# Micro servo for thin glider wings

**Who it is for**
- Pilots of hand-launched gliders, who need a strong servo in a very thin wing.
- The customer is a model-flying brand that sells online. Its returns come from stripped drives, sloppy neutrals, burnt-out units and screws lost in the post.

**What it must do**
- Turn an output ±60°, at 750°/s unloaded on 6 V.
- Give 0.04 N m continuously and 0.147 N m at stall on 6 V, and 0.177 N m at stall on 8.4 V.
- Free play at the output: 1.5° at most.
- Survive being turned by hand past its travel, and a jammed control surface.
- Allow a damaged drive to be replaced with a small screwdriver, without soldering.

**What it must fit**
- Plywood tray: opening 20.3 × 7.3 mm, two 2.0 mm mounting holes 24 mm apart on its centre line.
- Height over everything, from cable to arm screw: 24 mm.
- Mass: 7 g, without lead and plug.
- Standard arms for the 4 mm, 15-tooth spline, 3.9 mm over the teeth, with an M2 screw that ships in place. The pushrod sits 6 mm from the axis.
- Receiver: 3.8 to 8.4 V, at most 0.8 A; command pulse of 1,000 to 2,000 µs; three 0.64 mm square pins at 2.54 mm pitch.
- A 10 N pull on the lead must not reach any electrical joint.

**Where it works**
- Inside a wing: dust and some dew, −10 to 45 °C, no immersion.

**Volume and cost**
- 20,000 a year. This is a premium product: strength and precision come before price, but not at any price.

**Who makes it**
- A precision firm with printing, sheet metal, turning, milling, gear cutting, grinding, plastics moulding and electronics assembly. Its suppliers cover castings, forgings, powder metal, springs, heat treatment, coatings, motors, bearings and fasteners.

# The design

## What a 7.3 mm slot leaves

The tray opening fixes the body at 20 × 7 mm, which leaves 0.3 mm each way for labels and fitting. Everything has to be stacked in height.

The worst steady load is a stall on 8.4 V. With 0.177 N m on a 6 mm arm, the rod pulls 0.177/0.006 = 29.5 N near neutral. At ±60° its lever is only 6 × cos 60° = 3 mm, so a surface that jams there takes 59 N.

Heights below count from the underside of the case.

| Choice | Taken | Rejected, and why |
|---|---|---|
| Motor | upright, 7 mm across | lying: its 10.7 mm length leaves under 9 mm beside it, and it needs a right-angle mesh |
| Reduction of 212:1 | five spur stages | four: 3.8:1 each, so a 42-tooth last wheel, 8.4 mm across at module 0.2 |
| Upper output support | bronze bush | ball bearing of 4 mm bore: 7 mm outside, as wide as the case |
| Case | aluminium 7075-T6 | glass-filled nylon: a gear pin presses on its seat with 220 MPa |
| Lead exit | downward, under a stepped end | through the end wall: a 0.9 mm core does not fit the gap to the tray |

## Motor and torque

A coreless motor as thick as the case gives the most torque for the width. Its bore would break through both sides, so I open windows 2.5 mm wide there. The wall then starts at 0.22 mm instead of a feather edge.

The winding runs at 28,000 rpm and stalls at 0.58 A on 6 V.

- Speed: 28,000/212.4 = 132 rpm, or 790°/s.
- Motor torque: 6 V/2,932 rad/s × 0.58 A = 1.19 mN m.
- Output torque: 1.19 mN m × 212.4 × 0.59 = 0.149 N m, at an assumed 90% per mesh.

On 8.4 V the winding of 10.3 ohms would draw 0.81 A. The controller therefore caps its mean voltage at 7.2 V, which gives 0.70 A and 0.149 × 7.2/6 = 0.179 N m. After 1 s without movement it cuts back to 0.22 A, or 0.22² × 10.3 = 0.5 W in the winding.

## A gear train that climbs

Four compound gears run on two fixed pins, and the fifth wheel belongs to the output shaft. The tooth counts are 11:34, three times 12:36, and 11:28. The first four meshes have module 0.15 and the last 0.2. Each stage lies above the previous one, so the gears lift off in turn.

The motor pinion lifts off last. It slips onto a flat of the motor's shaft, because a pressed one would stay on the bonded motor and could not be replaced. Wheel C reaches 0.4 mm over it and stops it after a climb of 0.2 mm, where it still drives gear A across the full face.

The last mesh carries 0.177/0.0028 = 63 N and the one before it about 29 N, so their faces grow to 1.4 and 0.75 mm; the first is 0.3 mm. Teeth have 25° flanks and rounded roots. Root stress is an estimated 800 to 900 MPa, still to be tested, which calls for hardened steel.

Gear pin 2 carries both of these forces. About 62 N of them reach the cover, where 0.35 mm of full-diameter seat takes 62/(0.8 × 0.35) = 220 MPa.

## Holding the output straight

The bush sits just above the output wheel. A 1.5 × 4 × 2 mm ball bearing sits below, 5.1 mm away between centres. The tooth force is 63/cos 25° = 70 N. With the rod 2.5 mm above the bush's middle, the loads at a stall near neutral are:

| Support | From the tooth | From the rod | Worst sum |
|---|---|---|---|
| Bush | 54 N | 44 N | 98 N, about 40 MPa |
| Ball bearing | 15 N | 15 N | 30 N, against 33 N static rating |

At ±60° the rod's share doubles. The bush then takes up to 142 N, or 59 MPa, and the ball bearing 44 N, which is above its rating.

A lug under the wheel meets the frame at ±75°, so a forced arm stops there. Stall torque presses it on with about 78 N, or 240 MPa on the aluminium, roughly half its yield stress.

## Sensor, board and lead

A potentiometer sits on the shaft's lower end, where gear play cannot hide from it. Its D hole is 0.015 mm tight on the shaft's flat. The board lies beneath, against the sensor's four feet, and is bedded in silicone on two ledges of the shell. Its microcontroller times the command pulse, reads the sensor and drives the motor through four MOSFETs.

The case's underside steps up by 2.7 mm at this end, so that the lead can turn away below it. A rubber strain relief grips the shell's floor from both sides. Two thin wires climb from the motor's foot to the board.

## What each piece is made of

| Piece | Material | Process, and what it asks |
|---|---|---|
| Frame, cover, shell | aluminium 7075-T6 | milled from two sides, anodised; no tooling to pay off at 20,000 a year |
| Gears A to D | 16MnCr5 | metal injection moulded, reamed, ends ground, case hardened |
| Motor pinion | 42CrMo4 | metal injection moulded, D hole sized on a mandrel, tempered tough because its rim is only 0.25 mm thick |
| Output shaft | stainless steel 420 | metal injection moulded, tapped, hardened, journals ground |
| Bush | phosphor bronze | turned and reamed in one chucking |
| Control board | FR4 | four layers, machine placed |
| Strain relief | TPU | injection moulded onto the lead |
| Film, labels, seal | PET | die cut |

Our hobs end at module 0.3, so the gears are moulded, each in one piece. Pin and dowel holes in the frame and cover are reamed after anodising, because the coating would change the fit.

Motor, potentiometer, bearing, pins, dowels, shims, screws and plug are bought.

## Building it and opening it again

1. Press pins and dowels into the frame, and bond in the bearing.
2. Bond the motor in from below, and slip the pinion onto its shaft from above.
3. Lay on two shims, gears A, B, C and D, and two more shims picked for 0.05 mm of end float, all greased.
4. Insert the output shaft, then fit the cover with its bonded bush. The dowels enter 1.9 mm before the cover seats, the first gear pin 1.5 mm before.
5. Push on and bond the sensor from below, then solder board, motor wires and lead.
6. Stick the film into the shell and put silicone on its ledges. Pass the lead through, close the shell, draw the strain relief into its slot and latch on the plug housing.
7. Fit four M1 screws, the arm screw, labels and seal.
8. Measure the free play at the spline. A servo above 1.5° is held back and gets closer gears, output shaft or cover until it passes.

For a repair, the arm comes off, the four screws come out and the cover lifts. Output shaft, gears D, C, B and A and the motor pinion follow. Motor and sensor are bonded and cannot be replaced this way.

## Check against the brief

- **Tray:** met. The body below the ears measures 20.05 × 7.1 mm with seal and labels; holes are 2.0 mm, 24 mm apart.
- **Height, 24 mm:** met, 21.4 mm from the lead to the arm screw, with the shaft at the top of its float.
- **Mass, 7 g:** met on paper at about 6 g, of which bought parts are 2.7 g; to be weighed.
- **Travel:** met, ±60° with stops at ±75°.
- **Speed:** to be tested. The calculated 790°/s leaves only 5% for friction in the train.
- **Stall torque:** missed in the heat, to be tested at 20 °C. There it meets both figures only if each mesh reaches 90%. At 45 °C the winding has 10% more resistance, which leaves 0.136 and 0.163 N m, so the motor must be stronger, unless the buyer answers that the figures hold at 20 °C.
- **Continuous 0.04 N m:** to be tested for heat.
- **Jammed surface:** to be tested, for heat and for the ball bearing, which can exceed its static rating at full travel. Its static safety of 33/44 = 0.75 is enough while it stands still, where handbooks ask about 0.5, but a jam hit at speed loads it harder. That shock must be worked out before release, and a larger bearing fitted if the safety falls below 0.5.
- **Free play, 1.5°:** met in each servo delivered, because all are measured; the fits alone would miss it at the worst. The teeth give just under 0.5°, and pins and bush bring it to an estimated 1°. With every fit at its limit it could reach 2.4°, under 0.1° of it from the pinion's flat, so the last two meshes are matched, and a servo above 1.5° is refitted with closer parts until it passes. How many need that is to be counted in the first batch.
- **Forced by hand:** to be tested. The stop bears the stall torque by calculation, but a hand can push harder.
- **Repair by screwdriver:** met for the motor pinion, gears A to D and the output shaft. Free play afterwards is not shown, as nobody measures it: spares for the last two meshes must come as matched sets, and their worst play be worked out. Wear on the flat that drives the pinion is to be tested.
- **Arm, screw and plug:** met, with 15 teeth, 3.9 mm over them, and contacts for 0.64 mm pins at 2.54 mm pitch; the M2 screw ships in the shaft.
- **Command pulse:** to be tested with the firmware.
- **Supply, 0.8 A:** not shown in the cold. At 20 °C a stall draws 0.70 A in the winding plus 5 mA for the logic. Switched straight over at full speed, the winding would briefly draw (7.2 + 7.2)/10.3 = 1.4 A, so the controller first brakes the motor by shorting its winding, and raises the reverse voltage only as the sensor shows the output slowing, to 7.2 V less what the motor still generates. A reversal thus draws no more than a stall. At −10 °C the winding falls to about 9.1 ohms, and either draws 7.2/9.1 = 0.79 A, or just under 0.8 A with the logic; a winding 1% under its nominal resistance breaks the limit. The board needs a current limit, which is not in the model yet. The braking costs some response and is to be tested. The motor is ordered for 3.8 to 8.4 V; the 3.3 V regulator is to be tested at 3.8 V.
- **Lead pull, 10 N:** to be tested.
- **Dust, dew and temperature:** to be tested. Labels cover the sensor and grease closes the bush, but fine gaps stay round the motor in its windows; the servo is not waterproof.
- **Cost:** not costed.

The weak spots come from the size, and stay open. A jam at full travel can load the ball bearing with 44 N against its rating of 33 N, and a rod higher on the spline adds to that, so the arm should keep the rod low. Gear pin 1 has only 0.65 mm in the frame, because the motor lies beneath it. Flank pressure in the last meshes is an estimated 2,300 MPa at a stall, where handbooks give case-hardened teeth about 1,500 MPa for long life, and hardened stainless steel, as in the output wheel, less. How many stalls they bear must be worked out, and their faces widened if it is too few; wear there, and on the potentiometer's track, needs a life test.

design.py (build123d, millimetres) builds the pieces and their assembly, and ends with product, the parts list, where each made piece names the folder of its shop programs. Its other words: bodies: what moves as one, the first standing still; joins: how the copies of a body hold; joints: a tree, each at 0 in the pose drawn; couples: gears, screws, belts and cables; cables: drawn only; order: each copy with the way it comes from, and how far; show: about six seconds of the product at work; stands: false if it is held, hung or bolted down; mounted: what a wall, door or bench holds; yearly: how many are made in a year; spec: the ratings, loads, sizes and flows of such a product; drives: what moves each axis; tools: tool points with their payload; tolerances: datums, sizes and fits that matter, by piece. Part 1 of 2:

FILE: design.py
"""Slim aluminium micro servo with mounting ears, 20 x 7 x 16.6.

A coreless motor turns the splined output through five spur stages; a potentiometer on the output closes the loop.
Heights (_Z) count from the underside of the shell, and x from the middle of the case toward the output.
"""
import math
from collections import namedtuple

from build123d import *


# ---- Case
CASE_L, CASE_W, CASE_H = 20, 7, 16.6
CORNER_R = 0.4
FRAME_Z, COVER_Z = 7, 12.8  # the two seams
WALL = 0.4
EDGE, FINE_EDGE = 0.1, 0.05  # chamfer round the top and lead-in of the bores; lead-in of the gear pins and the bush
BOND = 0.02  # play of the seats in which motor, bearing and bush are bonded
LIFT = 0.9  # the servo hangs by its ears, and its lead dips this far below the shell

STEP_Z = 2.7  # underside of the shallow end
RAMP_X, RAMP_ANGLE, RAMP_R = 0.9, 36, 4
RAMP_RUN = STEP_Z / math.tan(math.radians(RAMP_ANGLE))

EAR_SPAN, EAR_T = 28, 1
EAR_HOLE, EAR_PITCH = 2, 24  # for the two screws of the servo tray
EAR_FLARE, EAR_FLARE_L, EAR_TAPER = 50, 0.9, 20  # the flank flares out of the case's corner, then tapers
EAR_BLEND_R, EAR_TIP_R, EAR_CHAMFER = 1.5, 0.9, 0.15

SCREW_D, SCREW_PITCH, SCREW_L = 1, 0.25, 9  # M1
SCREW_HEAD_D, SCREW_HEAD_H = 1.8, 0.8
SCREW_SHANK_D, SCREW_THREAD_L = 0.84, 3  # the thread is rolled on the end of the wire
SCREW_HOLE = 1.05  # passes the thread, and leaves 0.1 round the shank
SCREW_INSET = 0.83
SCREW_X, SCREW_Y = CASE_L / 2 - SCREW_INSET, CASE_W / 2 - SCREW_INSET
SCREWS = [(i * SCREW_X, j * SCREW_Y) for i, j in ((-1, -1), (1, -1), (1, 1), (-1, 1))]
TAP_DRILL, TAP_DEPTH, TAP_DRILL_DEPTH = 0.75, 3, 3.5
SCALLOP_Z, SCALLOP_R, SCALLOP_BLEND = 13.6, 1.1, 0.35

# Two dowels locate the cover, and enter it before the gear pins do
DOWEL_D, DOWEL_L, DOWEL_X, DOWEL_Z = 1, 3, 9.1, 11.7
DOWELS = [(-DOWEL_X, 0), (DOWEL_X, 0)]
# Pins and dowels are pressed to the floors of their holes in the frame, and slip into the cover; the holes are reamed after anodising
PIN_PRESS, PIN_SLIP, PIN_SPARE = 0.005, 0.02, 0.3

# ---- Gear train, 212.4 : 1; the pinions are shifted out and the wheels in by the same amount
# Gears and output shaft are metal injection moulded, not hobbed, as the hob ends at module 0.3
# Free play at the spline: 0.5 degrees in the teeth, about 1 with pins and bush; the last two meshes are roll tested and matched
Mesh = namedtuple("Mesh", "module pinion wheel shift face backlash")
MESH_A = Mesh(0.15, 11, 34, 0.15, 0.3, 0.025)  # motor pinion to gear A
MESH_B = Mesh(0.15, 12, 36, 0.2, 0.3, 0.025)  # A to B
MESH_C = MESH_B._replace(face=0.35, backlash=0.02)  # B to C
MESH_D = MESH_B._replace(face=0.75, backlash=0.012)  # C to D
MESH_OUT = Mesh(0.2, 11, 28, 0.2, 1.4, 0.012)  # D to the wheel of the output shaft
PRESSURE_ANGLE, ROOT_FILLET = 25, 0.3  # stout teeth, for 63 N in the last mesh; the fillet is in modules
WHEEL_GAP, OUTPUT_GAP = 0.15, 0.1  # between wheels that overlap; under the output wheel, which floats only upward
END_FLOAT = 0.05  # of the two gears on a pin; the upper shim is picked from 0.02 to 0.1 to give it
PIN_D, PIN_PLAY = 0.8, 0.01  # the gears' bores are reamed, and run greased
BORE_BAND = 0.015  # the bores of gears and pinion are gauged to this band after hardening
PIN_1_L, PIN_2_L = 4.5, 6
SHIM_D, SHIM_BORE, SHIM_T = 1.5, 0.85, 0.05


def centres(mesh):
    return mesh.module * (mesh.pinion + mesh.wheel) / 2


MOTOR_X = -5.75
PIN_1_X = MOTOR_X + centres(MESH_A)  # carries A, with C on top
PIN_2_X = PIN_1_X + centres(MESH_B)  # carries B, with D on top
OUTPUT_X = PIN_2_X + centres(MESH_OUT)

# The train climbs from the motor pinion to the output wheel, so that each gear lifts off in turn
DECK_Z = 11.85
WHEEL_A_Z = DECK_Z + WHEEL_GAP  # A and B stand on shims, on two bosses of the deck; C stands on A, and D on B
WHEEL_B_Z = WHEEL_A_Z + MESH_A.face + WHEEL_GAP
WHEEL_C_Z = WHEEL_B_Z + MESH_B.face + WHEEL_GAP
WHEEL_D_Z = WHEEL_C_Z + MESH_C.face + WHEEL_GAP
OUTPUT_WHEEL_Z = WHEEL_D_Z + MESH_D.face + OUTPUT_GAP
TOP_C_Z, TOP_D_Z = OUTPUT_WHEEL_Z - END_FLOAT, OUTPUT_WHEEL_Z + MESH_OUT.face
BOSS_1_Z, BOSS_2_Z = WHEEL_A_Z - SHIM_T, WHEEL_B_Z - SHIM_T
ROOF_1_Z, ROOF_2_Z = TOP_C_Z + SHIM_T + END_FLOAT, TOP_D_Z + SHIM_T + END_FLOAT
GEAR_ROOM_X, GEAR_ROOM_R, PINION_ROOM_R = -5.3, 2.95, 2.5
WHEEL_ROOM_R, BAY_R = 3.1, 2.1  # round the output wheel, and round the pinion of D

# ---- Motor
MOTOR_D, MOTOR_Z = 7, 11.3  # its front face lies against the deck
MOTOR_BORE = MOTOR_D + BOND
CAN_L, CAP_L = 10.3, 0.4
MOTOR_WINDOW_W, FLOOR_Z = 2.5, 0.5  # the far side has the same window
CAN_WALL, CAN_CORNER_R, CAP_SPIGOT, MOTOR_NOSE_D, MOTOR_NOSE_H = 0.6, 0.5, 0.6, 2.4, 0.4
MOTOR_NOSE_HOLE = MOTOR_NOSE_D + 0.05  # also clears the pinion, which dips into it from above
MOTOR_SHAFT_D, MOTOR_SHAFT_OUT, MOTOR_PINION_L = 0.8, 1.4, 0.9
MOTOR_FLAT, PINION_PLAY = 0.25, 0.01  # the pinion slips onto the shaft's flat and stands on its end; wheel C keeps it from climbing off
MOTOR_PINION_BORE = MOTOR_SHAFT_D + PINION_PLAY
MAGNET_D, MAGNET_L, MAGNET_BORE = 4.4, 6.8, 2
COIL_D, COIL_T, COIL_L, COMMUTATOR_D = 5.6, 0.4, 7.8, 1.4
UNIT_PLAY = 0.03  # between the fixed and the moving part of motor, bearing and sensor

# Pin 1 stands on the rim of the motor's bore, clear of the can's corner, and 1.5 of it lies in the cover
PIN_1_Z, PIN_2_Z = MOTOR_Z, 10.2
ROOF_T = 0.35  # over pin 2; the point of the pilot drill takes half of it
FRAME_HOLES = [(PIN_1_X, PIN_D - PIN_PRESS, BOSS_1_Z, PIN_1_Z, FINE_EDGE),  # x, diameter, mouth, end, lead-in
               (PIN_2_X, PIN_D - PIN_PRESS, BOSS_2_Z, PIN_2_Z, FINE_EDGE),
               *[(x, DOWEL_D - PIN_PRESS, COVER_Z, DOWEL_Z, EDGE) for x, _ in DOWELS]]
COVER_HOLES = [(PIN_1_X, PIN_D + PIN_SLIP, ROOF_1_Z, PIN_1_Z + PIN_1_L + PIN_SPARE, 2 * EDGE),
               (PIN_2_X, PIN_D + PIN_SLIP, ROOF_2_Z, CASE_H - ROOF_T, FINE_EDGE),
               *[(x, DOWEL_D + PIN_SLIP, COVER_Z, DOWEL_Z + DOWEL_L + PIN_SPARE, EDGE) for x, _ in DOWELS]]

# ---- Output: spline, journal and wheel are one piece, in a bush above the wheel and a ball bearing below it
SPLINE_D, SPLINE_TEETH, SPLINE_TOP_Z = 3.9, 15, 19.2  # the 4 mm, 15-tooth servo spline
SPLINE_ROOT_D, SPLINE_LAND, SPLINE_GAP = 3.3, 0.16, 0.14
SPLINE_LEAD, SPLINE_RUN_OUT = 0.45, 0.3  # the teeth taper to their roots at the top, and their grooves run out on the journal
SPLINE_HOLE = 4.2  # in the cover
ARM_SCREW_D, ARM_SCREW_PITCH, ARM_SCREW_L = 2, 0.4, 3  # M2
ARM_SCREW_HEAD_D, ARM_SCREW_HEAD_H, ARM_SCREW_RIM = 3.3, 0.7, 0.4
ARM_SCREW_DISH_D, ARM_SCREW_DISH = 2.5, 0.15  # the head is dished round its recess
ARM_SCREW_Z = 19.8  # it stands clear of the spline by the web of a servo arm
ARM_TAP_DRILL, ARM_TAP_DEPTH, ARM_DRILL_DEPTH = 1.6, 3.1, 3.8
OUTPUT_FLOAT = 0.1  # between the wheel and the bush
BUSH_Z, BUSH_TOP_Z = TOP_D_Z + OUTPUT_FLOAT, CASE_H - 0.2  # it lies against a lip of the cover
WHEEL_ROOF_Z = BUSH_Z + EDGE
BUSH_BORE, BUSH_SEAT, JOURNAL_PLAY = 4, 4.8, 0.01  # the bush is bonded, so that its bore stays as reamed
BUSH_D, JOURNAL_D = BUSH_SEAT - BOND, BUSH_BORE - JOURNAL_PLAY
BEARING_BORE, BEARING_D, BEARING_W, BEARING_Z = 1.5, 4, 2, 10  # 681X ZZ: static rating 33 N, and 30 N at a stall
BEARING_INNER_D, BEARING_SHIELD_D, BEARING_LIP_D = 2.15, 3.3, 3
BEARING_SEAT, BEARING_TOP_Z = BEARING_D + BOND, BEARING_Z + BEARING_W
BEARING_MOUTH, MOUTH_CONE = BEARING_D + 2 * EDGE, 0.05  # the way down to its seat, and the lead-in there
NECK_D, NECK_R = 1.9, 0.1  # passes wheels B and D, and stands on the inner ring; it carries no torque
TAIL_D, TAIL_Z = BEARING_BORE - 0.005, 7.9  # slides into the bearing
TAIL_FLAT, TAIL_LEAD = 0.45, 0.3  # turns the sensor
LUG_R, LUG_W, LUG_Z, STOP_ANGLE = 2.6, 1.1, BEARING_TOP_Z + EDGE, 75  # stop lug under the wheel; it swings in a bay of the deck
TRAVEL = 60

# ---- Sensor, board and their room
SENSOR_WINDOW_X0, SENSOR_WINDOW_X1, SENSOR_WINDOW_Z = 1.2, 8.7, 10.4  # the far side has the same window
SENSOR_WINDOW_DEPTH, SENSOR_WINDOW_BEVEL = 0.7, 0.5
SENSOR_Z = 9.7  # the sensor lies against the spine that holds bearing and pin
ROOM_X0, ROOM_X1, ROOM_W, ROOM_R = -1.9, 8.3, 6.3, 1.05
ROOM_Z = STEP_Z + WALL
ROOM_STEP_X, ROOM_STEP_Z = 0.6, 1.65  # the room is deeper over the ramp
CHANNEL_W = 3  # from the motor's bore to the board
CHANNEL_STEPS = [(-1.3, FLOOR_Z), (-0.1, 1.15)]  # end and floor of each step up the ramp
POT_PLAY, POT_H = 0.05, 2.6
POT_X0, POT_X1, POT_W = SENSOR_WINDOW_X0 + POT_PLAY, ROOM_X1 - POT_PLAY, CASE_W - 2 * POT_PLAY
POT_ROTOR_D, POT_TRACK_D, POT_TRACK_H = 2.8, 5.4, 0.9
POT_GRIP = 0.015  # the rotor's D hole is this tight on the shaft's flat, +-0.01, so that it turns without play
POT_LEG_X, POT_LEG_PITCH, POT_LEG_D, POT_LEG_HOLE = 7.25, 1.5, 0.4, 0.6
BOARD_L, BOARD_W, BOARD_T, BOARD_R, BOARD_Z = 9.9, 6, 0.8, 1, 5
BOARD_X = (ROOM_X0 + ROOM_X1) / 2
# The board lies against four feet of the sensor, and is bedded in silicone on a ledge along each side of the shell
FOOT_X, FOOT_PITCH, FOOT_Y, FOOT_L, FOOT_W = 4.4, 5.2, 2.85, 0.8, 0.4
LEDGE_Z, LEDGE_SPAN = BOARD_Z - 0.1, 5.6
LEAD_PAD_X = 2.95
MOTOR_PAD_X, MOTOR_PAD_Y, MOTOR_PAD_HOLE = -0.75, 2, 0.5
FILM_L, FILM_W, FILM_R, FILM_T = 2.8, 5.4, 0.5, 0.05

# ---- Lead
CORE_D, CORE_PITCH, MOTOR_WIRE_D = 0.9, 0.92, 0.35
LEAD_SLOPE, LEAD_BEND_R = 50, 3
MOUTH_X, MOUTH_Z = 7.5, 0.7  # where the lead leaves the strain relief
RELIEF_W, RELIEF_WALL, RELIEF_END_X, RELIEF_R = 4, 0.7, 8.7, 0.4
LEAD_W = 2 * CORE_PITCH + CORE_D
SLOT_X0, SLOT_X1, SLOT_R = 4.2, 7.9, 0.55  # the slot in the shell
FLANGE, FLANGE_T, FLANGE_X1 = 0.6, 0.6, 8.25  # lies on the shell's floor all round the slot, and takes a pull on the lead
BEAD, BEAD_T = 0.3, 0.6  # snaps out under the shell, all round the slot
LEAD_RUN = [(14, -0.1, 4), (20, 1, 11), (30.5, 3, 12), (42, 5.9, 16), (46, 7.1, 17)]
PLUG_L, PLUG_W, PLUG_T, PLUG_PITCH = 14, 7.9, 2.6, 2.54  # JR servo plug for 0.64 square pins
PLUG_FAN = 7  # the cores spread over this length
CONTACT_L, CONTACT_W, CONTACT_BORE, PLUG_FRONT = 10, 1.6, 0.7, 0.8

LABEL_T = 0.05
LABEL_X, LABEL_Z, LABEL_L, LABEL_H, LABEL_R = 4.5, 8.5, 10.2, 8, 0.2
SEAL_Z, SEAL_W, SEAL_H = 6.3, 5.9, 9

UP = (Align.CENTER, Align.CENTER, Align.MIN)
DOWN = (Align.CENTER, Align.CENTER, Align.MAX)


def level(z):
    return Plane.XY.offset(z)


def polar(radius, degrees):
    return radius * math.cos(math.radians(degrees)), radius * math.sin(math.radians(degrees))


def rounded_outline(corners):
    """A face through the corners (x, y, radius)."""
    with BuildSketch() as outline:
        Polygon(*[c[:2] for c in corners], align=None)
        for x, y, radius in corners:
            if radius:
                fillet(outline.vertices().sort_by_distance((x, y, 0))[0], radius)
    return outline.sketch


def span(x0, x1, width, radius=0):
    """A rectangle on the centre line, from x0 to x1."""
    return rounded_outline([(x, j * width / 2, radius) for x, j in ((x0, -1), (x1, -1), (x1, 1), (x0, 1))])


def stop_bay():
    """The room that the stop lug sweeps, about the output's axis."""
    with BuildSketch() as outline:
        with BuildLine():
            swing = CenterArc((0, 0), LUG_R, -STOP_ANGLE, 2 * STOP_ANGLE)
            Polyline(swing @ 1, (0, 0), swing @ 0)
        make_face()
        offset(amount=LUG_W / 2)
    return outline.sketch


def blind_holes(holes):
    """The room of upright blind holes on the centre line: x, diameter, mouth, end and lead-in of each."""
    with BuildPart() as room:
        for x, diameter, mouth, end, edge in holes:
            with Locations(Plane((x, 0, mouth), x_dir=(1, 0, 0), z_dir=(0, 0, mouth - end))):
                Cylinder(diameter / 2, abs(mouth - end), align=DOWN)
                Cone(diameter / 2, diameter / 2 + edge, edge, align=DOWN)
    return room.part


def stadium(x0, x1, radius):
    with BuildSketch() as outline:
        SlotCenterPoint(((x0 + x1) / 2, 0), (x1, 0), 2 * radius)
    return outline.sketch


# ---------------------------------------------------------------- Case

def case_outline():
    return span(-CASE_L / 2, CASE_L / 2, CASE_W, CORNER_R)


def scalloped_outline():
    x, y = SCREW_X - SCALLOP_R, SCREW_Y - SCALLOP_R
    quarter = [(CASE_L / 2, y, SCALLOP_BLEND), (x, y, SCALLOP_R), (x, CASE_W / 2, SCALLOP_BLEND)]
    half = quarter + [(-x, y, r) for x, y, r in reversed(quarter)]
    return rounded_outline(half + [(-x, -y, r) for x, y, r in half])


def ear_corners():
    """Root, bend and tip of one flank of the ear at +x."""
    out = polar(CORNER_R, 90 - EAR_FLARE)
    root = Vector(CASE_L / 2 - CORNER_R + out[0], CASE_W / 2 - CORNER_R + out[1])
    bend = root + Vector(polar(EAR_FLARE_L, -EAR_FLARE))
    tip_y = bend.Y - (EAR_SPAN / 2 - bend.X) * math.tan(math.radians(EAR_TAPER))
    return [(root.X, root.Y, 0), (bend.X, bend.Y, EAR_BLEND_R), (EAR_SPAN / 2, tip_y, EAR_TIP_R)]


def ear_outline():
    flank = ear_corners()
    return rounded_outline([(x, -y, r) for x, y, r in flank] + flank[::-1])


def sensor_slot_corners():
    """The slot runs right across the frame; its far end opens out round the screws."""
    side = CASE_W / 2
    half = [(ROOM_X1, side - SENSOR_WINDOW_BEVEL), (SENSOR_WINDOW_X1, side), (SENSOR_WINDOW_X0, side)]
    return half + [(x, -y) for x, y in reversed(half)]


def sensor_window_outline():
    """The windows rise higher than the slot, beside the spine."""
    slope = (SENSOR_WINDOW_X1 - ROOM_X1) / SENSOR_WINDOW_BEVEL
    inside, outside = (CASE_W / 2 - SENSOR_WINDOW_DEPTH, CASE_W)
    ends = [SENSOR_WINDOW_X1 + slope * (y - CASE_W / 2) for y in (inside, outside)]
    return rounded_outline([(SENSOR_WINDOW_X0, inside, ROOM_R), (ends[0], inside, ROOM_R), (ends[1], outside, 0), (SENSOR_WINDOW_X0, outside, 0)])


def make_gear_cover():
    with BuildPart() as cover:
        extrude(level(COVER_Z) * case_outline(), SCALLOP_Z - COVER_Z)
        extrude(level(SCALLOP_Z) * scalloped_outline(), CASE_H - SCALLOP_Z)
        chamfer(cover.edges().group_by(Axis.Z)[-1], EDGE)
        # room for the gears, higher over the last mesh and over the motor
        extrude(level(COVER_Z) * stadium(PIN_1_X, OUTPUT_X, GEAR_ROOM_R), ROOF_1_Z - COVER_Z, mode=Mode.SUBTRACT)
        for x, radius, roof in ((OUTPUT_X, WHEEL_ROOM_R, WHEEL_ROOF_Z), (PIN_2_X, BAY_R, ROOF_2_Z), (MOTOR_X, PINION_ROOM_R, CASE_H - WALL)):
            with Locations((x, 0, COVER_Z)):
                Cylinder(radius, roof - COVER_Z, align=UP, mode=Mode.SUBTRACT)
        # the seat of the bush under its lip, and the holes of pins and dowels
        add(blind_holes([(OUTPUT_X, BUSH_SEAT, WHEEL_ROOF_Z, BUSH_TOP_Z, FINE_EDGE), *COVER_HOLES]), mode=Mode.SUBTRACT)
        with Locations((OUTPUT_X, 0, CASE_H)):
            Hole(SPLINE_HOLE / 2)
        with Locations(*SCREWS):
            Hole(SCREW_HOLE / 2, 2 * CASE_H)
    return cover.part


def make_middle_frame():
    with BuildPart() as ear:
        extrude(level(COVER_Z - EAR_T) * ear_outline(), EAR_T)
        with Locations((EAR_PITCH / 2, 0, COVER_Z)):
            Hole(EAR_HOLE / 2)
        chamfer(ear.edges().group_by(Axis.Z)[-1].sort_by(Axis.X)[1:], EAR_CHAMFER)
    with BuildPart() as frame:
        extrude(level(FRAME_Z) * case_outline(), COVER_Z - FRAME_Z)
        with PolarLocations(0, 2):
            add(ear.part)
        # from below: the motor's bore with its windows, shut off from the gears
        add(blind_holes([(MOTOR_X, MOTOR_BORE, FRAME_Z, MOTOR_Z, EDGE)]), mode=Mode.SUBTRACT)
        with Locations((MOTOR_X, 0, FRAME_Z)):
            Box(MOTOR_WINDOW_W, 2 * CASE_W, MOTOR_Z - FRAME_Z, align=UP, mode=Mode.SUBTRACT)
        # the room over the board, opened toward the motor, and the sensor's slot with its windows
        with BuildSketch(level(FRAME_Z)):
            add(span(ROOM_X0, ROOM_X1, ROOM_W, ROOM_R))
            add(span(MOTOR_X, CHANNEL_STEPS[0][0], CHANNEL_W, ROOM_R))
            Polygon(*sensor_slot_corners(), align=None)
        extrude(amount=SENSOR_Z - FRAME_Z, mode=Mode.SUBTRACT)
        with BuildSketch(level(SENSOR_Z)):
            add(sensor_window_outline())
            mirror(about=Plane.XZ)
        extrude(amount=SENSOR_WINDOW_Z - SENSOR_Z, dir=(0, 0, 1), mode=Mode.SUBTRACT)
        # from above: the deck with the bay of the stop lug, and a boss round each gear pin
        with BuildSketch(level(DECK_Z)):
            add(stadium(GEAR_ROOM_X, PIN_2_X, GEAR_ROOM_R))
            with Locations((OUTPUT_X, 0)):
                add(stop_bay())
                Circle(BEARING_MOUTH / 2)
        extrude(amount=COVER_Z - DECK_Z, mode=Mode.SUBTRACT)
        for x, top in ((PIN_1_X, BOSS_1_Z), (PIN_2_X, BOSS_2_Z)):
            with Locations((x, 0, DECK_Z)):
                Cylinder(SHIM_D / 2, top - DECK_Z, align=UP)
        # the bearing's seat on a lip that bears the outer ring, the motor's nose, pins, dowels and screws
        with Locations((OUTPUT_X, 0, DECK_Z)):
            Cone(BEARING_SEAT / 2, BEARING_MOUTH / 2, MOUTH_CONE, align=DOWN, mode=Mode.SUBTRACT)
            CounterBoreHole(BEARING_LIP_D / 2, BEARING_SEAT / 2, DECK_Z - BEARING_Z)
        with Locations((MOTOR_X, 0, DECK_Z)):
            Hole(MOTOR_NOSE_HOLE / 2)
        add(blind_holes(FRAME_HOLES), mode=Mode.SUBTRACT)
        with Locations(*SCREWS):
            Hole(SCREW_HOLE / 2, 2 * CASE_H)
    return frame.part


def make_bottom_shell():
    foot, head, end = RAMP_X - RAMP_RUN / 2, RAMP_X + RAMP_RUN / 2, CASE_L / 2
    side = rounded_outline([(-end, 0, 0), (foot, 0, RAMP_R), (head, STEP_Z, RAMP_R), (end, STEP_Z, 0), (end, FRAME_Z, 0), (-end, FRAME_Z, 0)])
    with BuildPart() as shell:
        extrude(Plane.XZ * side, CASE_W / 2, both=True)
        fillet(shell.edges().filter_by(Axis.Z), CORNER_R)
        # the motor's bore with its windows, and the steps that its wires climb
        add(blind_holes([(MOTOR_X, MOTOR_BORE, FRAME_Z, FLOOR_Z, EDGE)]), mode=Mode.SUBTRACT)
        with Locations((MOTOR_X, 0, FLOOR_Z)):
            Box(MOTOR_WINDOW_W, 2 * CASE_W, FRAME_Z, align=UP, mode=Mode.SUBTRACT)
        for end, floor in CHANNEL_STEPS:
            extrude(level(floor) * span(MOTOR_X, end, CHANNEL_W, ROOM_R), FRAME_Z, mode=Mode.SUBTRACT)
        # the board's room, narrower under its ledges, and the slot of the strain relief
        for end, floor, width in ((ROOM_X1, LEDGE_Z, ROOM_W), (ROOM_X1, ROOM_Z, LEDGE_SPAN), (ROOM_STEP_X, ROOM_STEP_Z, LEDGE_SPAN)):
            extrude(level(floor) * span(ROOM_X0, end, width, ROOM_R), FRAME_Z, mode=Mode.SUBTRACT)
        extrude(span(SLOT_X0, SLOT_X1, RELIEF_W, SLOT_R), ROOM_Z, mode=Mode.SUBTRACT)
        with Locations(*[(x, y, FRAME_Z) for x, y in SCREWS]):
            Hole(SCREW_D / 2, TAP_DEPTH)
            Hole(TAP_DRILL / 2, TAP_DRILL_DEPTH)
    return shell.part


# ---------------------------------------------------------------- Gears

def gear_outline(module, teeth, shift, backlash):
    """Involute teeth with rounded roots, the first one on +x."""
    pressure = math.radians(PRESSURE_ANGLE)
    pitch = module * teeth / 2
    base, tip, root = pitch * math.cos(pressure), pitch + module * (1 + shift), pitch - module * (1.25 - shift)
    foot = max(base, root + ROOT_FILLET * module)
    space = module * (math.pi / 2 - 2 * shift * math.tan(pressure)) + backlash / 2

    def flank(radius):
        angle = math.acos(min(base / radius, 1))
        return polar(radius, math.degrees(space / (2 * pitch) - math.tan(pressure) + pressure + math.tan(angle) - angle))

    with BuildSketch() as gap:
        with BuildLine():
            Polyline((flank(root)[0], 0), flank(root), flank(foot))
            ThreePointArc(flank(foot), flank((foot + tip) / 2), flank(tip))
            Line(flank(tip), (tip + module, 0))
            mirror(about=Plane.XZ)
        make_face()
        fillet([gap.vertices().sort_by_distance((root, side * abs(flank(root)[1]), 0))[0] for side in (-1, 1)], ROOT_FILLET * module)
    with BuildSketch() as outline:
        Circle(tip)
        with PolarLocations(0, teeth, 180 / teeth):
            add(gap.sketch, mode=Mode.SUBTRACT)
    return outline.sketch


def pinion_outline(mesh):
    return gear_outline(mesh.module, mesh.pinion, mesh.shift, mesh.backlash)


def wheel_outline(mesh):
    return gear_outline(mesh.module, mesh.wheel, -mesh.shift, mesh.backlash)


def compound_gear(driven, driving, length):
    """The wheel of one mesh under the pinion of the next, in one piece."""
    pinion, wheel = pinion_outline(driving), wheel_outline(driven)
    with BuildPart() as gear:
        extrude(wheel, driven.face, dir=(0, 0, 1))
        extrude(level(driven.face) * pinion, length - driven.face, dir=(0, 0, 1))
        Hole((PIN_D + PIN_PLAY) / 2)
    return gear.part


def make_gear_a():
    return compound_gear(MESH_A, MESH_B, WHEEL_C_Z - WHEEL_A_Z)


def make_gear_b():
    return compound_gear(MESH_B, MESH_C, WHEEL_D_Z - WHEEL_B_Z)


def make_gear_c():
    return compound_gear(MESH_C, MESH_D, TOP_C_Z - WHEEL_C_Z)


def make_gear_d():
    return compound_gear(MESH_D, MESH_OUT, TOP_D_Z - WHEEL_D_Z)


def make_motor_pinion():
    teeth = pinion_outline(MESH_A)
    with BuildPart() as pinion:
        extrude(teeth, MOTOR_PINION_L, dir=(0, 0, 1))
        with BuildSketch():
            Circle(MOTOR_PINION_BORE / 2)
            add(span(-MOTOR_SHAFT_D, MOTOR_FLAT + PINION_PLAY, 2 * MOTOR_SHAFT_D), mode=Mode.INTERSECT)
        extrude(amount=MOTOR_PINION_L, dir=(0, 0, 1), mode=Mode.SUBTRACT)
        chamfer(pinion.faces().sort_by(Axis.Z)[0].inner_wires()[0].edges(), FINE_EDGE)
    return pinion.part


def make_output_shaft():
    """z = 0 is the top face of its wheel."""
    top, collar, wheel, lug, shoulder, flat, tail = (
        z - TOP_D_Z for z in (SPLINE_TOP_Z, CASE_H + EDGE, OUTPUT_WHEEL_Z, LUG_Z, BEARING_TOP_Z, SENSOR_Z + EDGE, TAIL_Z))
    teeth = wheel_outline(MESH_OUT)
    half = SPLINE_D / 2 * math.sin(math.pi / SPLINE_TEETH) - SPLINE_LAND / 2
    depth = (SPLINE_D - SPLINE_ROOT_D) / 2
    with BuildPart() as shaft:
        # the spline, whose grooves run out on the journal
        with BuildSketch(Plane.XZ):
            Polygon((0, collar), (SPLINE_D / 2, collar), (SPLINE_D / 2, top - SPLINE_LEAD), (SPLINE_ROOT_D / 2 + FINE_EDGE, top), (0, top), align=None)
        revolve(axis=Axis.Z)
        with BuildSketch(level(collar)):
            with PolarLocations(SPLINE_ROOT_D / 2, SPLINE_TEETH):
                Polygon((0, -SPLINE_GAP / 2), (depth, -half), (depth, half), (0, SPLINE_GAP / 2), align=None)
        extrude(amount=top, mode=Mode.SUBTRACT)
        # journal, neck and tail
        with BuildSketch(Plane.XZ) as section:
            Polygon((0, tail), (TAIL_D / 2 - EDGE, tail), (TAIL_D / 2, tail + TAIL_LEAD), (TAIL_D / 2, shoulder), (NECK_D / 2, shoulder),
                    (NECK_D / 2, wheel), (JOURNAL_D / 2, wheel), (JOURNAL_D / 2, collar),
                    (SPLINE_ROOT_D / 2 - FINE_EDGE, collar + SPLINE_RUN_OUT), (0, collar + SPLINE_RUN_OUT), align=None)
            fillet(section.vertices().sort_by_distance((NECK_D / 2, wheel, 0))[0], NECK_R)
        revolve(axis=Axis.Z)
        # the wheel, and the stop lug under it
        extrude(teeth, MESH_OUT.face, dir=(0, 0, -1))
        extrude(level(lug) * span(0, LUG_R, LUG_W, EDGE), wheel - lug, dir=(0, 0, 1))
        # the sensor's flat with its lead-in, in line with the lug, and the thread of the arm screw
        with BuildSketch(Plane.XZ):
            Polygon((TAIL_FLAT - 2 * EDGE, tail), (TAIL_D, tail), (TAIL_D, flat), (TAIL_FLAT, flat), (TAIL_FLAT, tail + 2 * TAIL_LEAD), align=None)
        extrude(amount=TAIL_D, both=True, mode=Mode.SUBTRACT)
        with Locations((0, 0, top - ARM_TAP_DEPTH)):
            Cylinder(ARM_SCREW_D / 2, ARM_TAP_DEPTH, align=UP, mode=Mode.SUBTRACT)
            Cylinder(ARM_TAP_DRILL / 2, ARM_DRILL_DEPTH - ARM_TAP_DEPTH, align=DOWN, mode=Mode.SUBTRACT)
    return shaft.part


def make_bush():
    """z = 0 is its thrust face."""
    with BuildPart() as bush:
        Cylinder(BUSH_D / 2, BUSH_TOP_Z - BUSH_Z, align=UP)
        chamfer(bush.edges().group_by(Axis.Z)[-1], FINE_EDGE)
        Hole(BUSH_BORE / 2)
        chamfer(bush.faces().sort_by(Axis.Z)[0].inner_wires()[0].edges(), FINE_EDGE)
    return bush.part


# ---------------------------------------------------------------- Board, strain relief, films

def make_control_board():
    with BuildPart() as board:
        with BuildSketch():
            RectangleRounded(BOARD_L, BOARD_W, BOARD_R)
            with Locations((POT_LEG_X - BOARD_X, 0)), GridLocations(0, POT_LEG_PITCH, 1, 3):
                Circle(POT_LEG_HOLE / 2, mode=Mode.SUBTRACT)
            with Locations((MOTOR_PAD_X - BOARD_X, 0)), GridLocations(0, 2 * MOTOR_PAD_Y, 1, 2):
                Circle(MOTOR_PAD_HOLE / 2, mode=Mode.SUBTRACT)
        extrude(amount=BOARD_T)
    return board.part


def passage_plane():
    """Across the lead at the mouth of the strain relief, its normal along the way out."""
    run, fall = polar(1, LEAD_SLOPE)
    return Plane(origin=(0, 0, 0), x_dir=(0, 1, 0), z_dir=(run, 0, -fall))


def make_strain_relief():
    """Shore 70A, moulded onto the lead, to whose PVC it bonds. Flange and bead grip the shell's floor between them; the origin is the middle of its mouth."""
    under, x0, x1, end = STEP_Z - MOUTH_Z, SLOT_X0 - MOUTH_X, SLOT_X1 - MOUTH_X, RELIEF_END_X - MOUTH_X
    chin = polar(CORE_D / 2 + RELIEF_WALL, -90 - LEAD_SLOPE)
    side = rounded_outline([(x0, under, 0), (*chin, RELIEF_WALL), (end, end * chin[1] / chin[0], RELIEF_WALL), (end, under, 0)])
    with BuildPart() as bead:
        extrude(level(under) * span(x0 - BEAD, x1 + BEAD, RELIEF_W + 2 * BEAD, SLOT_R + BEAD), BEAD_T, dir=(0, 0, -1))
        chamfer(bead.edges().group_by(Axis.Z)[0], BEAD)
    with BuildPart() as relief:
        extrude(Plane.XZ * side, RELIEF_W / 2, both=True)
        fillet(relief.edges().filter_by(Axis.Y, reverse=True).filter_by_position(Axis.Z, -under, under - EDGE), RELIEF_R)
        add(bead.part)
        extrude(level(under) * span(x0, x1, RELIEF_W, SLOT_R), WALL, dir=(0, 0, 1))
        extrude(level(under + WALL) * span(x0 - FLANGE, FLANGE_X1 - MOUTH_X, RELIEF_W + 2 * FLANGE, ROOM_R), FLANGE_T, dir=(0, 0, 1))
        with BuildSketch(passage_plane()):
            SlotOverall(LEAD_W, CORE_D)
        extrude(amount=CASE_W, both=True, mode=Mode.SUBTRACT)
    return relief.part


def film(outline, thickness):
    with BuildPart() as piece:
        extrude(outline, thickness)
    return piece.part


def film_corners(length, width, radius):
    return [(i * length / 2, j * width / 2, radius) for i, j in ((-1, -1), (1, -1), (1, 1), (-1, 1))]


def make_insulating_film():
    return film(rounded_outline(film_corners(FILM_L, FILM_W, FILM_R)), FILM_T)


def make_window_label():
    return film(rounded_outline(film_corners(LABEL_L, LABEL_H, LABEL_R)), LABEL_T)


def make_case_seal():
    with BuildSketch() as oval:
        Ellipse(SEAL_W / 2, SEAL_H / 2)
    return film(oval.sketch, LABEL_T)


# ---------------------------------------------------------------- Bought parts

def make_motor_can():
    """z = 0 is the front face. The tube inside carries the magnet and the two sleeve bearings."""
    with BuildPart() as can:
        Cylinder(MOTOR_D / 2, CAN_L, align=DOWN)
        fillet(can.edges().group_by(Axis.Z)[-1], CAN_CORNER_R)
        Cylinder(MOTOR_NOSE_D / 2, MOTOR_NOSE_H, align=UP)
        with Locations((0, 0, -CAN_WALL)):
            Cylinder(MOTOR_D / 2 - CAN_WALL, CAN_L, align=DOWN, mode=Mode.SUBTRACT)
            Cylinder(MAGNET_BORE / 2, MAGNET_L + CAN_WALL, align=DOWN)
        Hole((MOTOR_SHAFT_D + UNIT_PLAY) / 2)
    return can.part


def make_motor_magnet():
    with BuildPart() as magnet:
        with Locations((0, 0, -2 * CAN_WALL)):
            Cylinder(MAGNET_D / 2, MAGNET_L, align=DOWN)
        Hole(MAGNET_BORE / 2)
    return magnet.part


def make_motor_rotor():
    """Shaft with a flat for the pinion, self-supporting copper cup and commutator."""
    web = -2 * CAN_WALL - COIL_L
    with BuildPart() as rotor:
        with Locations((0, 0, web)):
            Cylinder(COIL_D / 2, COIL_L, align=UP)
            Cylinder(COMMUTATOR_D / 2, CAN_L + web - EDGE, align=DOWN)
        with Locations((0, 0, web + 2 * COIL_T)):
            Cylinder(COIL_D / 2 - COIL_T, COIL_L, align=UP, mode=Mode.SUBTRACT)
        with Locations((0, 0, web)):
            Cylinder(MOTOR_SHAFT_D / 2, MOTOR_SHAFT_OUT - web, align=UP)
        chamfer(rotor.edges().group_by(Axis.Z)[-1], FINE_EDGE)
        with Locations((MOTOR_FLAT, 0, MOTOR_SHAFT_OUT - MOTOR_PINION_L)):
            Box(MOTOR_SHAFT_D, MOTOR_SHAFT_D, MOTOR_PINION_L, align=(Align.MIN, Align.CENTER, Align.MIN), mode=Mode.SUBTRACT)
    return rotor.part


def make_motor_cap():
    """It holds the brushes, and the wires leave its rim."""
    with BuildPart() as cap:
        with Locations((0, 0, -CAN_L)):
            Cylinder(MOTOR_D / 2 - EDGE / 2, CAP_L, align=DOWN)
            Cylinder(MOTOR_D / 2 - CAN_WALL, CAP_SPIGOT, align=UP)
            Cylinder(COMMUTATOR_D, CAP_SPIGOT, align=UP, mode=Mode.SUBTRACT)
        chamfer(cap.edges().group_by(Axis.Z)[0], EDGE)
        Hole(MOTOR_SHAFT_D / 2, 2 * CAN_L)
    return cap.part


def make_pot_body():
    """z = 0 is its seat, on the output's axis. Its two cheeks straddle the frame's spine and fill the windows; its feet set the board's height."""
    plan = span(POT_X0 - OUTPUT_X, POT_X1 - OUTPUT_X, POT_W, EDGE)
    cheek = plan & Pos(-OUTPUT_X, 0) * offset(sensor_window_outline(), -POT_PLAY)
    with BuildPart() as body:
        extrude(cheek, SENSOR_WINDOW_Z - SENSOR_Z - POT_PLAY, dir=(0, 0, 1))
        mirror(about=Plane.XZ)
        extrude(plan, -POT_H)
        Cylinder(POT_ROTOR_D / 2 + UNIT_PLAY, POT_H - WALL, align=DOWN, mode=Mode.SUBTRACT)
        with Locations((0, 0, -POT_H / 2)):
            Cylinder(POT_TRACK_D / 2, POT_TRACK_H, mode=Mode.SUBTRACT)
        with Locations((POT_LEG_X - OUTPUT_X, 0, -POT_H)), GridLocations(0, POT_LEG_PITCH, 1, 3):
            Cylinder(POT_LEG_D / 2, SENSOR_Z - POT_H - BOARD_Z + WALL, align=DOWN)
        with Locations((FOOT_X - OUTPUT_X, 0, -POT_H)), GridLocations(FOOT_PITCH, 2 * FOOT_Y, 2, 2):
            Box(FOOT_L, FOOT_W, SENSOR_Z - POT_H - BOARD_Z - BOARD_T, align=DOWN)
    return body.part


def make_pot_rotor():
    """The wiper's carrier, with a D hole that is a push fit on the output shaft."""
    with BuildPart() as rotor:
        with Locations((0, 0, -EDGE)):
            Cylinder(POT_ROTOR_D / 2, POT_H - WALL - EDGE, align=DOWN)
        with Locations((0, 0, -POT_H / 2)):
            Cylinder(POT_TRACK_D / 2 - 2 * EDGE, POT_TRACK_H - 2 * EDGE)
        with BuildSketch():
            Circle(BEARING_BORE / 2)
            add(span(-BEARING_BORE, TAIL_FLAT - POT_GRIP, 2 * BEARING_BORE), mode=Mode.INTERSECT)
        extrude(amount=POT_H, dir=(0, 0, -1), mode=Mode.SUBTRACT)
        chamfer(rotor.faces().sort_by(Axis.Z)[-1].inner_wires()[0].edges(), 2 * EDGE)
    return rotor.part


def make_bearing_inner():
    with BuildPart() as ring:
        Cylinder(BEARING_INNER_D / 2, BEARING_W, align=UP)
        Hole(BEARING_BORE / 2)
        chamfer(ring.edges().filter_by(GeomType.CIRCLE).group_by(SortBy.RADIUS)[0], FINE_EDGE)
    return ring.part


def make_bearing_outer():
    with BuildPart() as ring:
        Cylinder(BEARING_D / 2, BEARING_W, align=UP)
        chamfer(ring.edges().filter_by(GeomType.CIRCLE), EDGE)
        with Locations((0, 0, 0), (0, 0, BEARING_W)):
            Cylinder(BEARING_SHIELD_D / 2, 2 * EDGE, mode=Mode.SUBTRACT)
        Hole(BEARING_INNER_D / 2 + UNIT_PLAY)
    return ring.part


def ground_pin(diameter, length, edge):
    with BuildPart() as pin:
        Cylinder(diameter / 2, length, align=UP)
        chamfer(pin.edges().filter_by(GeomType.CIRCLE), edge)
    return pin.part


def make_short_pin():
    return ground_pin(PIN_D, PIN_1_L, FINE_EDGE)


def make_long_pin():
    return ground_pin(PIN_D, PIN_2_L, FINE_EDGE)


def make_dowel():
    return ground_pin(DOWEL_D, DOWEL_L, EDGE)


def make_shim():
    with BuildPart() as shim:
        Cylinder(SHIM_D / 2, SHIM_T, align=UP)
        Hole(SHIM_BORE / 2)
    return shim.part


def cross_recess(across, depth):
    """The room for a Phillips bit, below z = 0."""
    with BuildPart() as recess:
        with BuildSketch():
            with PolarLocations(0, 2, angular_range=180):
                Rectangle(across, across / 4)
            Rectangle(across / 2.4, across / 2.4, rotation=45)
        extrude(amount=-depth)
        Cone(across / 6, across / 2, depth, align=DOWN, mode=Mode.INTERSECT)
    return recess.part


def make_case_screw():
    recess = cross_recess(0.7 * SCREW_HEAD_D, 0.75 * SCREW_HEAD_H)
    with BuildPart() as screw:
        Cylinder(SCREW_HEAD_D / 2, SCREW_HEAD_H, align=UP)
        fillet(screw.edges().group_by(Axis.Z)[-1], SCREW_HEAD_H / 2)
        Cylinder(SCREW_SHANK_D / 2, SCREW_L, align=DOWN)
        with Locations((0, 0, -SCREW_L)):
            Cylinder(SCREW_D / 2, SCREW_THREAD_L, align=UP)
        chamfer(screw.edges().group_by(Axis.Z)[0], SCREW_PITCH / 2)
        with Locations((0, 0, SCREW_HEAD_H)):
            add(recess, mode=Mode.SUBTRACT)
    return screw.part


def make_arm_screw():
    recess = cross_recess(0.7 * ARM_SCREW_HEAD_D, 1.5 * ARM_SCREW_HEAD_H)
    with BuildPart() as screw:
        Cone(ARM_SCREW_D / 2, ARM_SCREW_HEAD_D / 2, ARM_SCREW_HEAD_H - ARM_SCREW_RIM, align=UP)
        with Locations((0, 0, ARM_SCREW_HEAD_H)):
            Cylinder(ARM_SCREW_HEAD_D / 2, ARM_SCREW_RIM, align=DOWN)
        fillet(screw.edges().group_by(Axis.Z)[-1], EDGE)
        Cylinder(ARM_SCREW_D / 2, ARM_SCREW_L, align=DOWN)
        chamfer(screw.edges().group_by(Axis.Z)[0], ARM_SCREW_PITCH / 2)
        with Locations((0, 0, ARM_SCREW_HEAD_H)):
            Cone(ARM_SCREW_DISH_D / 4, ARM_SCREW_DISH_D / 2, ARM_SCREW_DISH, align=DOWN, mode=Mode.SUBTRACT)
            add(recess, mode=Mode.SUBTRACT)
    return screw.part


def make_plug_housing():
    """The cores enter at x = 0; two bevelled edges key it in the receiver."""
    with BuildPart() as housing:
        Box(PLUG_L, PLUG_W, PLUG_T, align=(Align.MIN, Align.CENTER, Align.CENTER))
        chamfer(housing.edges().filter_by(Axis.X).group_by(Axis.Z)[0], PLUG_T / 4)
        with GridLocations(0, PLUG_PITCH, 1, 3):
            Box(2 * (PLUG_L - PLUG_FRONT), CONTACT_W, CONTACT_W, mode=Mode.SUBTRACT)
            Box(2 * PLUG_L, CORE_D, CORE_D, mode=Mode.SUBTRACT)
        with Locations((PLUG_L / 2, 0, PLUG_T / 2)), GridLocations(0, PLUG_PITCH, 1, 3):
            Box(PLUG_L / 5, CONTACT_W, PLUG_T, mode=Mode.SUBTRACT)  # latch windows
    return housing.part


def make_plug_contact():
    """The core is crimped on at x = 0."""
    with BuildPart() as contact:
        Box(CONTACT_L, CONTACT_W, CONTACT_W, align=(Align.MIN, Align.CENTER, Align.CENTER))
        with Locations((CONTACT_L, 0, 0)):
            Box(1.2 * CONTACT_L, CONTACT_BORE, CONTACT_BORE, mode=Mode.SUBTRACT)
    return contact.part


# ---------------------------------------------------------------- Placing

def at(x, y, z):
    """A point of the case, in the product's frame."""
    return [x, y, z + LIFT]


def meshed(mesh, wheel_turn, side):
    """The turn of a pinion whose teeth lie in the gaps of its wheel; side is 0 if the wheel stands toward +x, or else 180."""
    return side + (180 - mesh.wheel * (wheel_turn - side - 180)) % 360 / mesh.pinion


TURN_D = meshed(MESH_OUT, 0, 0)
TURN_C = meshed(MESH_D, TURN_D, 0)
TURN_B = meshed(MESH_C, TURN_C, 180)
TURN_A = meshed(MESH_B, TURN_B, 0)
TURN_MOTOR = meshed(MESH_A, TURN_A, 0)

PLUG_HEADING = LEAD_RUN[-1][2]
PLUG = Location(Vector(*LEAD_RUN[-1][:2], PLUG_T / 2) + Vector(polar(PLUG_FAN, PLUG_HEADING)), (0, 0, PLUG_HEADING))
CONTACTS = [PLUG * Location((PLUG_L - PLUG_FRONT - CONTACT_L, k * PLUG_PITCH, 0)) for k in (-1, 0, 1)]


def lead_core(k, colour):
    """One core, k places from the middle: from its pad, through the strain relief and along the floor to its contact."""
    y, (run, fall) = k * CORE_PITCH, polar(1, LEAD_SLOPE)
    bend_x, bend_z = LEAD_BEND_R * fall, LEAD_BEND_R * (1 - run)
    pad_z, low_z = BOARD_Z - CORE_D / 2, MOUTH_Z - bend_z
    entry_x = MOUTH_X - (pad_z - bend_z - MOUTH_Z) * run / fall
    way = [(at(entry_x - bend_x, y, pad_z), [1, 0, 0]), (at(entry_x, y, pad_z - bend_z), [run, 0, -fall]),
           (at(MOUTH_X, y, MOUTH_Z), [run, 0, -fall]), (at(MOUTH_X + bend_x, y, low_z), [1, 0, 0])]
    for x, middle, heading in LEAD_RUN:
        dx, dy = polar(1, heading)
        way.append((at(x - y * dy, middle + y * dx, low_z), [dx, dy, 0]))
    way += [(list(place.position), [dx, dy, 0]) for place in (PLUG * Location((0, k * PLUG_PITCH, 0)), CONTACTS[k + 1])]
    return {"d": CORE_D, "finish": colour + " plastic", "through": [["case", *point] for point in way]}


def motor_wire(side, colour):
    """From the rim of the motor's cap, up the steps of the shell, into its hole in the board."""
    x, y = polar(MOTOR_D / 2, 10 * side)
    way = [(at(MOTOR_X + x, y, MOTOR_Z - CAN_L - CAP_L / 3), [1, 0, 0.3]), (at(MOTOR_PAD_X - 0.2, y, ROOM_STEP_Z + 0.6), [0.2, 0, 1]),
           (at(MOTOR_PAD_X, side * MOTOR_PAD_Y, BOARD_Z), [0, 0, 1])]
    return {"d": MOTOR_WIRE_D, "finish": colour + " plastic", "through": [["case", *point] for point in way]}

if __name__ == "__main__":
    case_screw, dowel, shim, label, contact = make_case_screw(), make_dowel(), make_shim(), make_window_label(), make_plug_contact()
    assembly = Compound(children=[
        Location(at(0, 0, 0)) * make_middle_frame(),  # Middle frame-1
        Location(at(0, 0, 0)) * make_gear_cover(),  # Gear cover-1
        Location(at(0, 0, 0)) * make_bottom_shell(),  # Bottom shell-1
        *[Location(at(x, y, SCALLOP_Z), (0, 0, 15)) * case_screw for x, y in SCREWS],  # Case screw
        *[Location(at(x, y, DOWEL_Z)) * dowel for x, y in DOWELS],  # Dowel
        Location(at(MOTOR_X, 0, MOTOR_Z)) * make_motor_can(),  # Motor can-1
        Location(at(MOTOR_X, 0, MOTOR_Z)) * make_motor_magnet(),  # Motor magnet-1
        Location(at(MOTOR_X, 0, MOTOR_Z)) * make_motor_cap(),  # Motor cap-1
        Location(at(MOTOR_X, 0, MOTOR_Z), (0, 0, TURN_MOTOR)) * make_motor_rotor(),  # Motor rotor-1
        Location(at(MOTOR_X, 0, MOTOR_Z + MOTOR_SHAFT_OUT - MOTOR_PINION_L), (0, 0, TURN_MOTOR)) * make_motor_pinion(),  # Motor pinion-1
        Location(at(PIN_1_X, 0, PIN_1_Z)) * make_short_pin(),  # Short pin-1
        Location(at(PIN_2_X, 0, PIN_2_Z)) * make_long_pin(),  # Long pin-1
        Location(at(PIN_1_X, 0, BOSS_1_Z)) * shim,  # Shim-1
        Location(at(PIN_2_X, 0, BOSS_2_Z)) * shim,  # Shim-2
        Location(at(PIN_1_X, 0, TOP_C_Z)) * shim,  # Shim-3
        Location(at(PIN_2_X, 0, TOP_D_Z)) * shim,  # Shim-4
        Location(at(PIN_1_X, 0, WHEEL_A_Z), (0, 0, TURN_A)) * make_gear_a(),  # Gear A-1
        Location(at(PIN_2_X, 0, WHEEL_B_Z), (0, 0, TURN_B)) * make_gear_b(),  # Gear B-1
        Location(at(PIN_1_X, 0, WHEEL_C_Z), (0, 0, TURN_C)) * make_gear_c(),  # Gear C-1
        Location(at(PIN_2_X, 0, WHEEL_D_Z), (0, 0, TURN_D)) * make_gear_d(),  # Gear D-1
        Location(at(OUTPUT_X, 0, TOP_D_Z)) * make_output_shaft(),  # Output shaft-1
        Location(at(OUTPUT_X, 0, ARM_SCREW_Z), (0, 0, 15)) * make_arm_screw(),  # Arm screw-1
        Location(at(OUTPUT_X, 0, BEARING_Z)) * make_bearing_inner(),  # Bearing inner ring-1
        Location(at(OUTPUT_X, 0, BEARING_Z)) * make_bearing_outer(),  # Bearing outer ring-1
        Location(at(OUTPUT_X, 0, BUSH_Z)) * make_bush(),  # Bush-1
        Location(at(OUTPUT_X, 0, SENSOR_Z)) * make_pot_body(),  # Potentiometer-1
        Location(at(OUTPUT_X, 0, SENSOR_Z)) * make_pot_rotor(),  # Potentiometer rotor-1
        Location(at(BOARD_X, 0, BOARD_Z)) * make_control_board(),  # Control board-1
        Location(at(ROOM_STEP_X + FILM_L / 2 + EDGE, 0, ROOM_Z)) * make_insulating_film(),  # Insulating film-1
        Location(at(MOUTH_X, 0, MOUTH_Z)) * make_strain_relief(),  # Strain relief-1
        *[Location(at(LABEL_X, j * CASE_W / 2, LABEL_Z), (-90 * j, 0, 0)) * label for j in (-1, 1)],  # Window label
        Location(Plane(at(-CASE_L / 2, 0, SEAL_Z), (0, -1, 0), (-1, 0, 0))) * make_case_seal(),  # Case seal-1
        PLUG * make_plug_housing(),  # Plug housing-1
        *[place * contact for place in CONTACTS],  # Plug contact
    ])

# Motor and sensor are servo parts that their suppliers build to order
MOTOR = "coreless DC motor 7 x 10.7, shaft 0.8 with flat 0.9 long, 0.65 across, magnet N42SH, 3.8 to 8.4 V, 28000 rpm and 0.58 A stall at 6 V"
POT = "rotary potentiometer 7 mm, 5k linear, hollow rotor with push-fit D hole, four feet"
BEARING = "ball bearing 681X ZZ, 1.5 x 4 x 2, shielded and greased"
JR_PLUG = "JR servo plug, 3 way, 2.54 pitch, 3 A"
GEAR_STEEL, PINION_STEEL = "case-hardening steel 16MnCr5", "alloy steel 42CrMo4"
Z, BELOW = [0, 0, 1], [0, 0, -1]


def spindle(name, x, z):
    return {"name": name, "type": "hinge", "on": "case", "moves": name, "at": at(x, 0, z), "axis": Z}


def stage(mesh, fast, slow, pinion, wheel):
    return {"follows": fast, "drive": slow, "ratio": -mesh.wheel / mesh.pinion, "between": [pinion, wheel]}


def screw_thread(d, pitch, length, threaded):
    return [{"male": True, "d": d, "pitch": pitch, "from": [0, 0, threaded - length], "to": [0, 0, -length]}]


product = {
    "name": "Slim aluminium micro servo",
    "yearly": 20000,
    "pieces": {
        "Middle frame": {"folder": "middle_frame", "material": "aluminium 7075-T6", "finish": "#d0120a anodised"},
        "Gear cover": {"folder": "gear_cover", "material": "aluminium 7075-T6", "finish": "anodised aluminium"},
        "Bottom shell": {"folder": "bottom_shell", "material": "aluminium 7075-T6", "finish": "anodised aluminium"},
        "Motor pinion": {"folder": "motor_pinion", "material": PINION_STEEL, "finish": "steel"},
        "Gear A": {"folder": "gear_a", "material": GEAR_STEEL, "finish": "steel"},
        "Gear B": {"folder": "gear_b", "material": GEAR_STEEL, "finish": "steel"},
        "Gear C": {"folder": "gear_c", "material": GEAR_STEEL, "finish": "steel"},
        "Gear D": {"folder": "gear_d", "material": GEAR_STEEL, "finish": "steel"},
        "Output shaft": {"folder": "output_shaft", "material": "stainless steel 420", "finish": "steel"},
        "Bush": {"folder": "bush", "material": "phosphor bronze", "finish": "bronze"},
        "Control board": {"folder": "control_board", "material": "FR4", "finish": "green plastic"},
        "Strain relief": {"folder": "strain_relief", "material": "TPU", "finish": "black rubber"},
        "Insulating film": {"folder": "insulating_film", "material": "PET", "finish": "#c8821e plastic"},
        "Window label": {"folder": "window_label", "material": "PET", "finish": "clear"},
        "Case seal": {"folder": "case_seal", "material": "PET", "finish": "#e2d3d6 plastic"},
        "Motor can": {"bought": MOTOR, "material": "steel, nickel plated", "finish": "nickel", "grams": 1.05},
        "Motor magnet": {"bought": MOTOR, "material": "NdFeB", "finish": "dark grey plastic", "grams": 0.6},
        "Motor cap": {"bought": MOTOR, "material": "PBT", "finish": "white plastic", "grams": 0.05},
        "Motor rotor": {"bought": MOTOR, "material": "copper and steel", "finish": "copper", "grams": 0.25},
        "Potentiometer": {"bought": POT, "material": "PPS, tinned brass legs", "finish": "black plastic", "grams": 0.17},
        "Potentiometer rotor": {"bought": POT, "material": "acetal (POM)", "finish": "white plastic", "grams": 0.03},
        "Bearing inner ring": {"bought": BEARING, "material": "bearing steel", "finish": "steel", "grams": 0.03},
        "Bearing outer ring": {"bought": BEARING, "material": "bearing steel", "finish": "steel", "grams": 0.11},
        "Short pin": {"bought": "hardened and ground pin 0.8 h4 x 4.5 -0.04", "material": "hardened steel", "finish": "steel", "grams": 0.018},
        "Long pin": {"bought": "hardened and ground pin 0.8 h4 x 6 -0.04", "material": "hardened steel", "finish": "steel", "grams": 0.024},
        "Dowel": {"bought": "hardened and ground dowel pin 1 m6 x 3", "material": "hardened steel", "finish": "steel", "grams": 0.018},
        "Shim": {"bought": "shim washer 0.85 x 1.5 x 0.05", "material": "spring steel", "finish": "steel", "grams": 0.0005},
        "Case screw": {"bought": "pan head screw M1 x 9, cross recess, with locking patch", "material": "steel, nickel plated", "finish": "nickel",
                       "grams": 0.055, "threads": screw_thread(SCREW_D, SCREW_PITCH, SCREW_L, SCREW_THREAD_L)},
        "Arm screw": {"bought": "flat head screw M2 x 3, cross recess", "material": "steel, nickel plated", "finish": "nickel", "grams": 0.09,
                      "threads": screw_thread(ARM_SCREW_D, ARM_SCREW_PITCH, ARM_SCREW_L, ARM_SCREW_L)},
        "Plug housing": {"bought": JR_PLUG, "material": "PA66", "finish": "black plastic", "grams": 0.2},
        "Plug contact": {"bought": JR_PLUG, "material": "phosphor bronze, gold plated", "finish": "gold", "grams": 0.05},
    },
    "bodies": {
        "case": ["Middle frame-1"],
        "output": ["Output shaft-1", "Arm screw-1", "Bearing inner ring-1", "Potentiometer rotor-1"],
        "gear D": ["Gear D-1"], "gear C": ["Gear C-1"], "gear B": ["Gear B-1"], "gear A": ["Gear A-1"],
        "motor": ["Motor rotor-1", "Motor pinion-1"],
    },
    "joins": [
        ["Bush-1", "Gear cover-1", "glue"], ["Bearing outer ring-1", "Middle frame-1", "glue"],
        *[[pin, "Middle frame-1", "press"] for pin in ("Short pin-1", "Long pin-1", "Dowel-1", "Dowel-2")],
        ["Motor can-1", "Middle frame-1", "glue"], ["Potentiometer-1", "Middle frame-1", "glue"],
        ["Control board-1", "Potentiometer-1", "solder"], ["Control board-1", "Bottom shell-1", "glue"],
        ["Strain relief-1", "Bottom shell-1", "snap"], ["Insulating film-1", "Bottom shell-1", "glue"],
        ["Window label-1", "Middle frame-1", "glue"], ["Window label-2", "Middle frame-1", "glue"], ["Case seal-1", "Bottom shell-1", "glue"],
    ],
    "joints": [
        {**spindle("output", OUTPUT_X, BEARING_Z), "range": [-TRAVEL, TRAVEL]},
        spindle("gear D", PIN_2_X, WHEEL_D_Z), spindle("gear C", PIN_1_X, WHEEL_C_Z),
        spindle("gear B", PIN_2_X, WHEEL_B_Z), spindle("gear A", PIN_1_X, WHEEL_A_Z),
        spindle("motor", MOTOR_X, MOTOR_Z),
    ],
    "couples": [
        stage(MESH_OUT, "gear D", "output", "Gear D-1", "Output shaft-1"),
        stage(MESH_D, "gear C", "gear D", "Gear C-1", "Gear D-1"),
        stage(MESH_C, "gear B", "gear C", "Gear B-1", "Gear C-1"),
        stage(MESH_B, "gear A", "gear B", "Gear A-1", "Gear B-1"),
        stage(MESH_A, "motor", "gear A", "Motor pinion-1", "Gear A-1"),
    ],
    # The ratings hold at 6 V; the winding also gives 60 degrees in 0.12 s at 3.8 V
    "drives": [{"joint": "output", "by": ["Motor can-1", "Motor rotor-1"], "rated": 0.04, "peak": 0.147, "speed": 750, "brake": False}],
    "tools": [{"on": "Output shaft-1", "at": at(OUTPUT_X, 0, SPLINE_TOP_Z), "payload_kg": 0.68}],
    # Supply: 3.8 to 8.4 V from the receiver by the red and brown cores, 0.22 A rated and 0.8 A at most, at -10 C; it feeds the bridge and the regulator.
    # A 9.1 V Zener diode across it takes the surges of plugging in and of braking, and a divider leads it to an analogue input.
    # 3.3 V, 5 mA, from the regulator: microcontroller and potentiometer.
    # Motor: MOSFET bridge of 1.7 A, by the two thin wires. Potentiometer: its three legs, the wiper to an analogue input.
    # The controller caps the motor's mean voltage at 7.2 V, which is 0.7 A and 0.177 N m at a stall. If the sensor shows no movement
    # for 1 s above the rated current, it cuts back to 0.22 A, or 0.5 W in the winding, until the output moves again.
    # In a reversal it first shorts the winding, and raises the reverse voltage as the output slows, to 7.2 V less what the motor still generates.
    # Command pulse: orange core, through a resistor to a timer input. There is no brake or stop button.
    "cables": [lead_core(-1, "#f56a0a"), lead_core(0, "#d41c14"), lead_core(1, "#6b2a1c"), motor_wire(-1, "red"), motor_wire(1, "blue")],
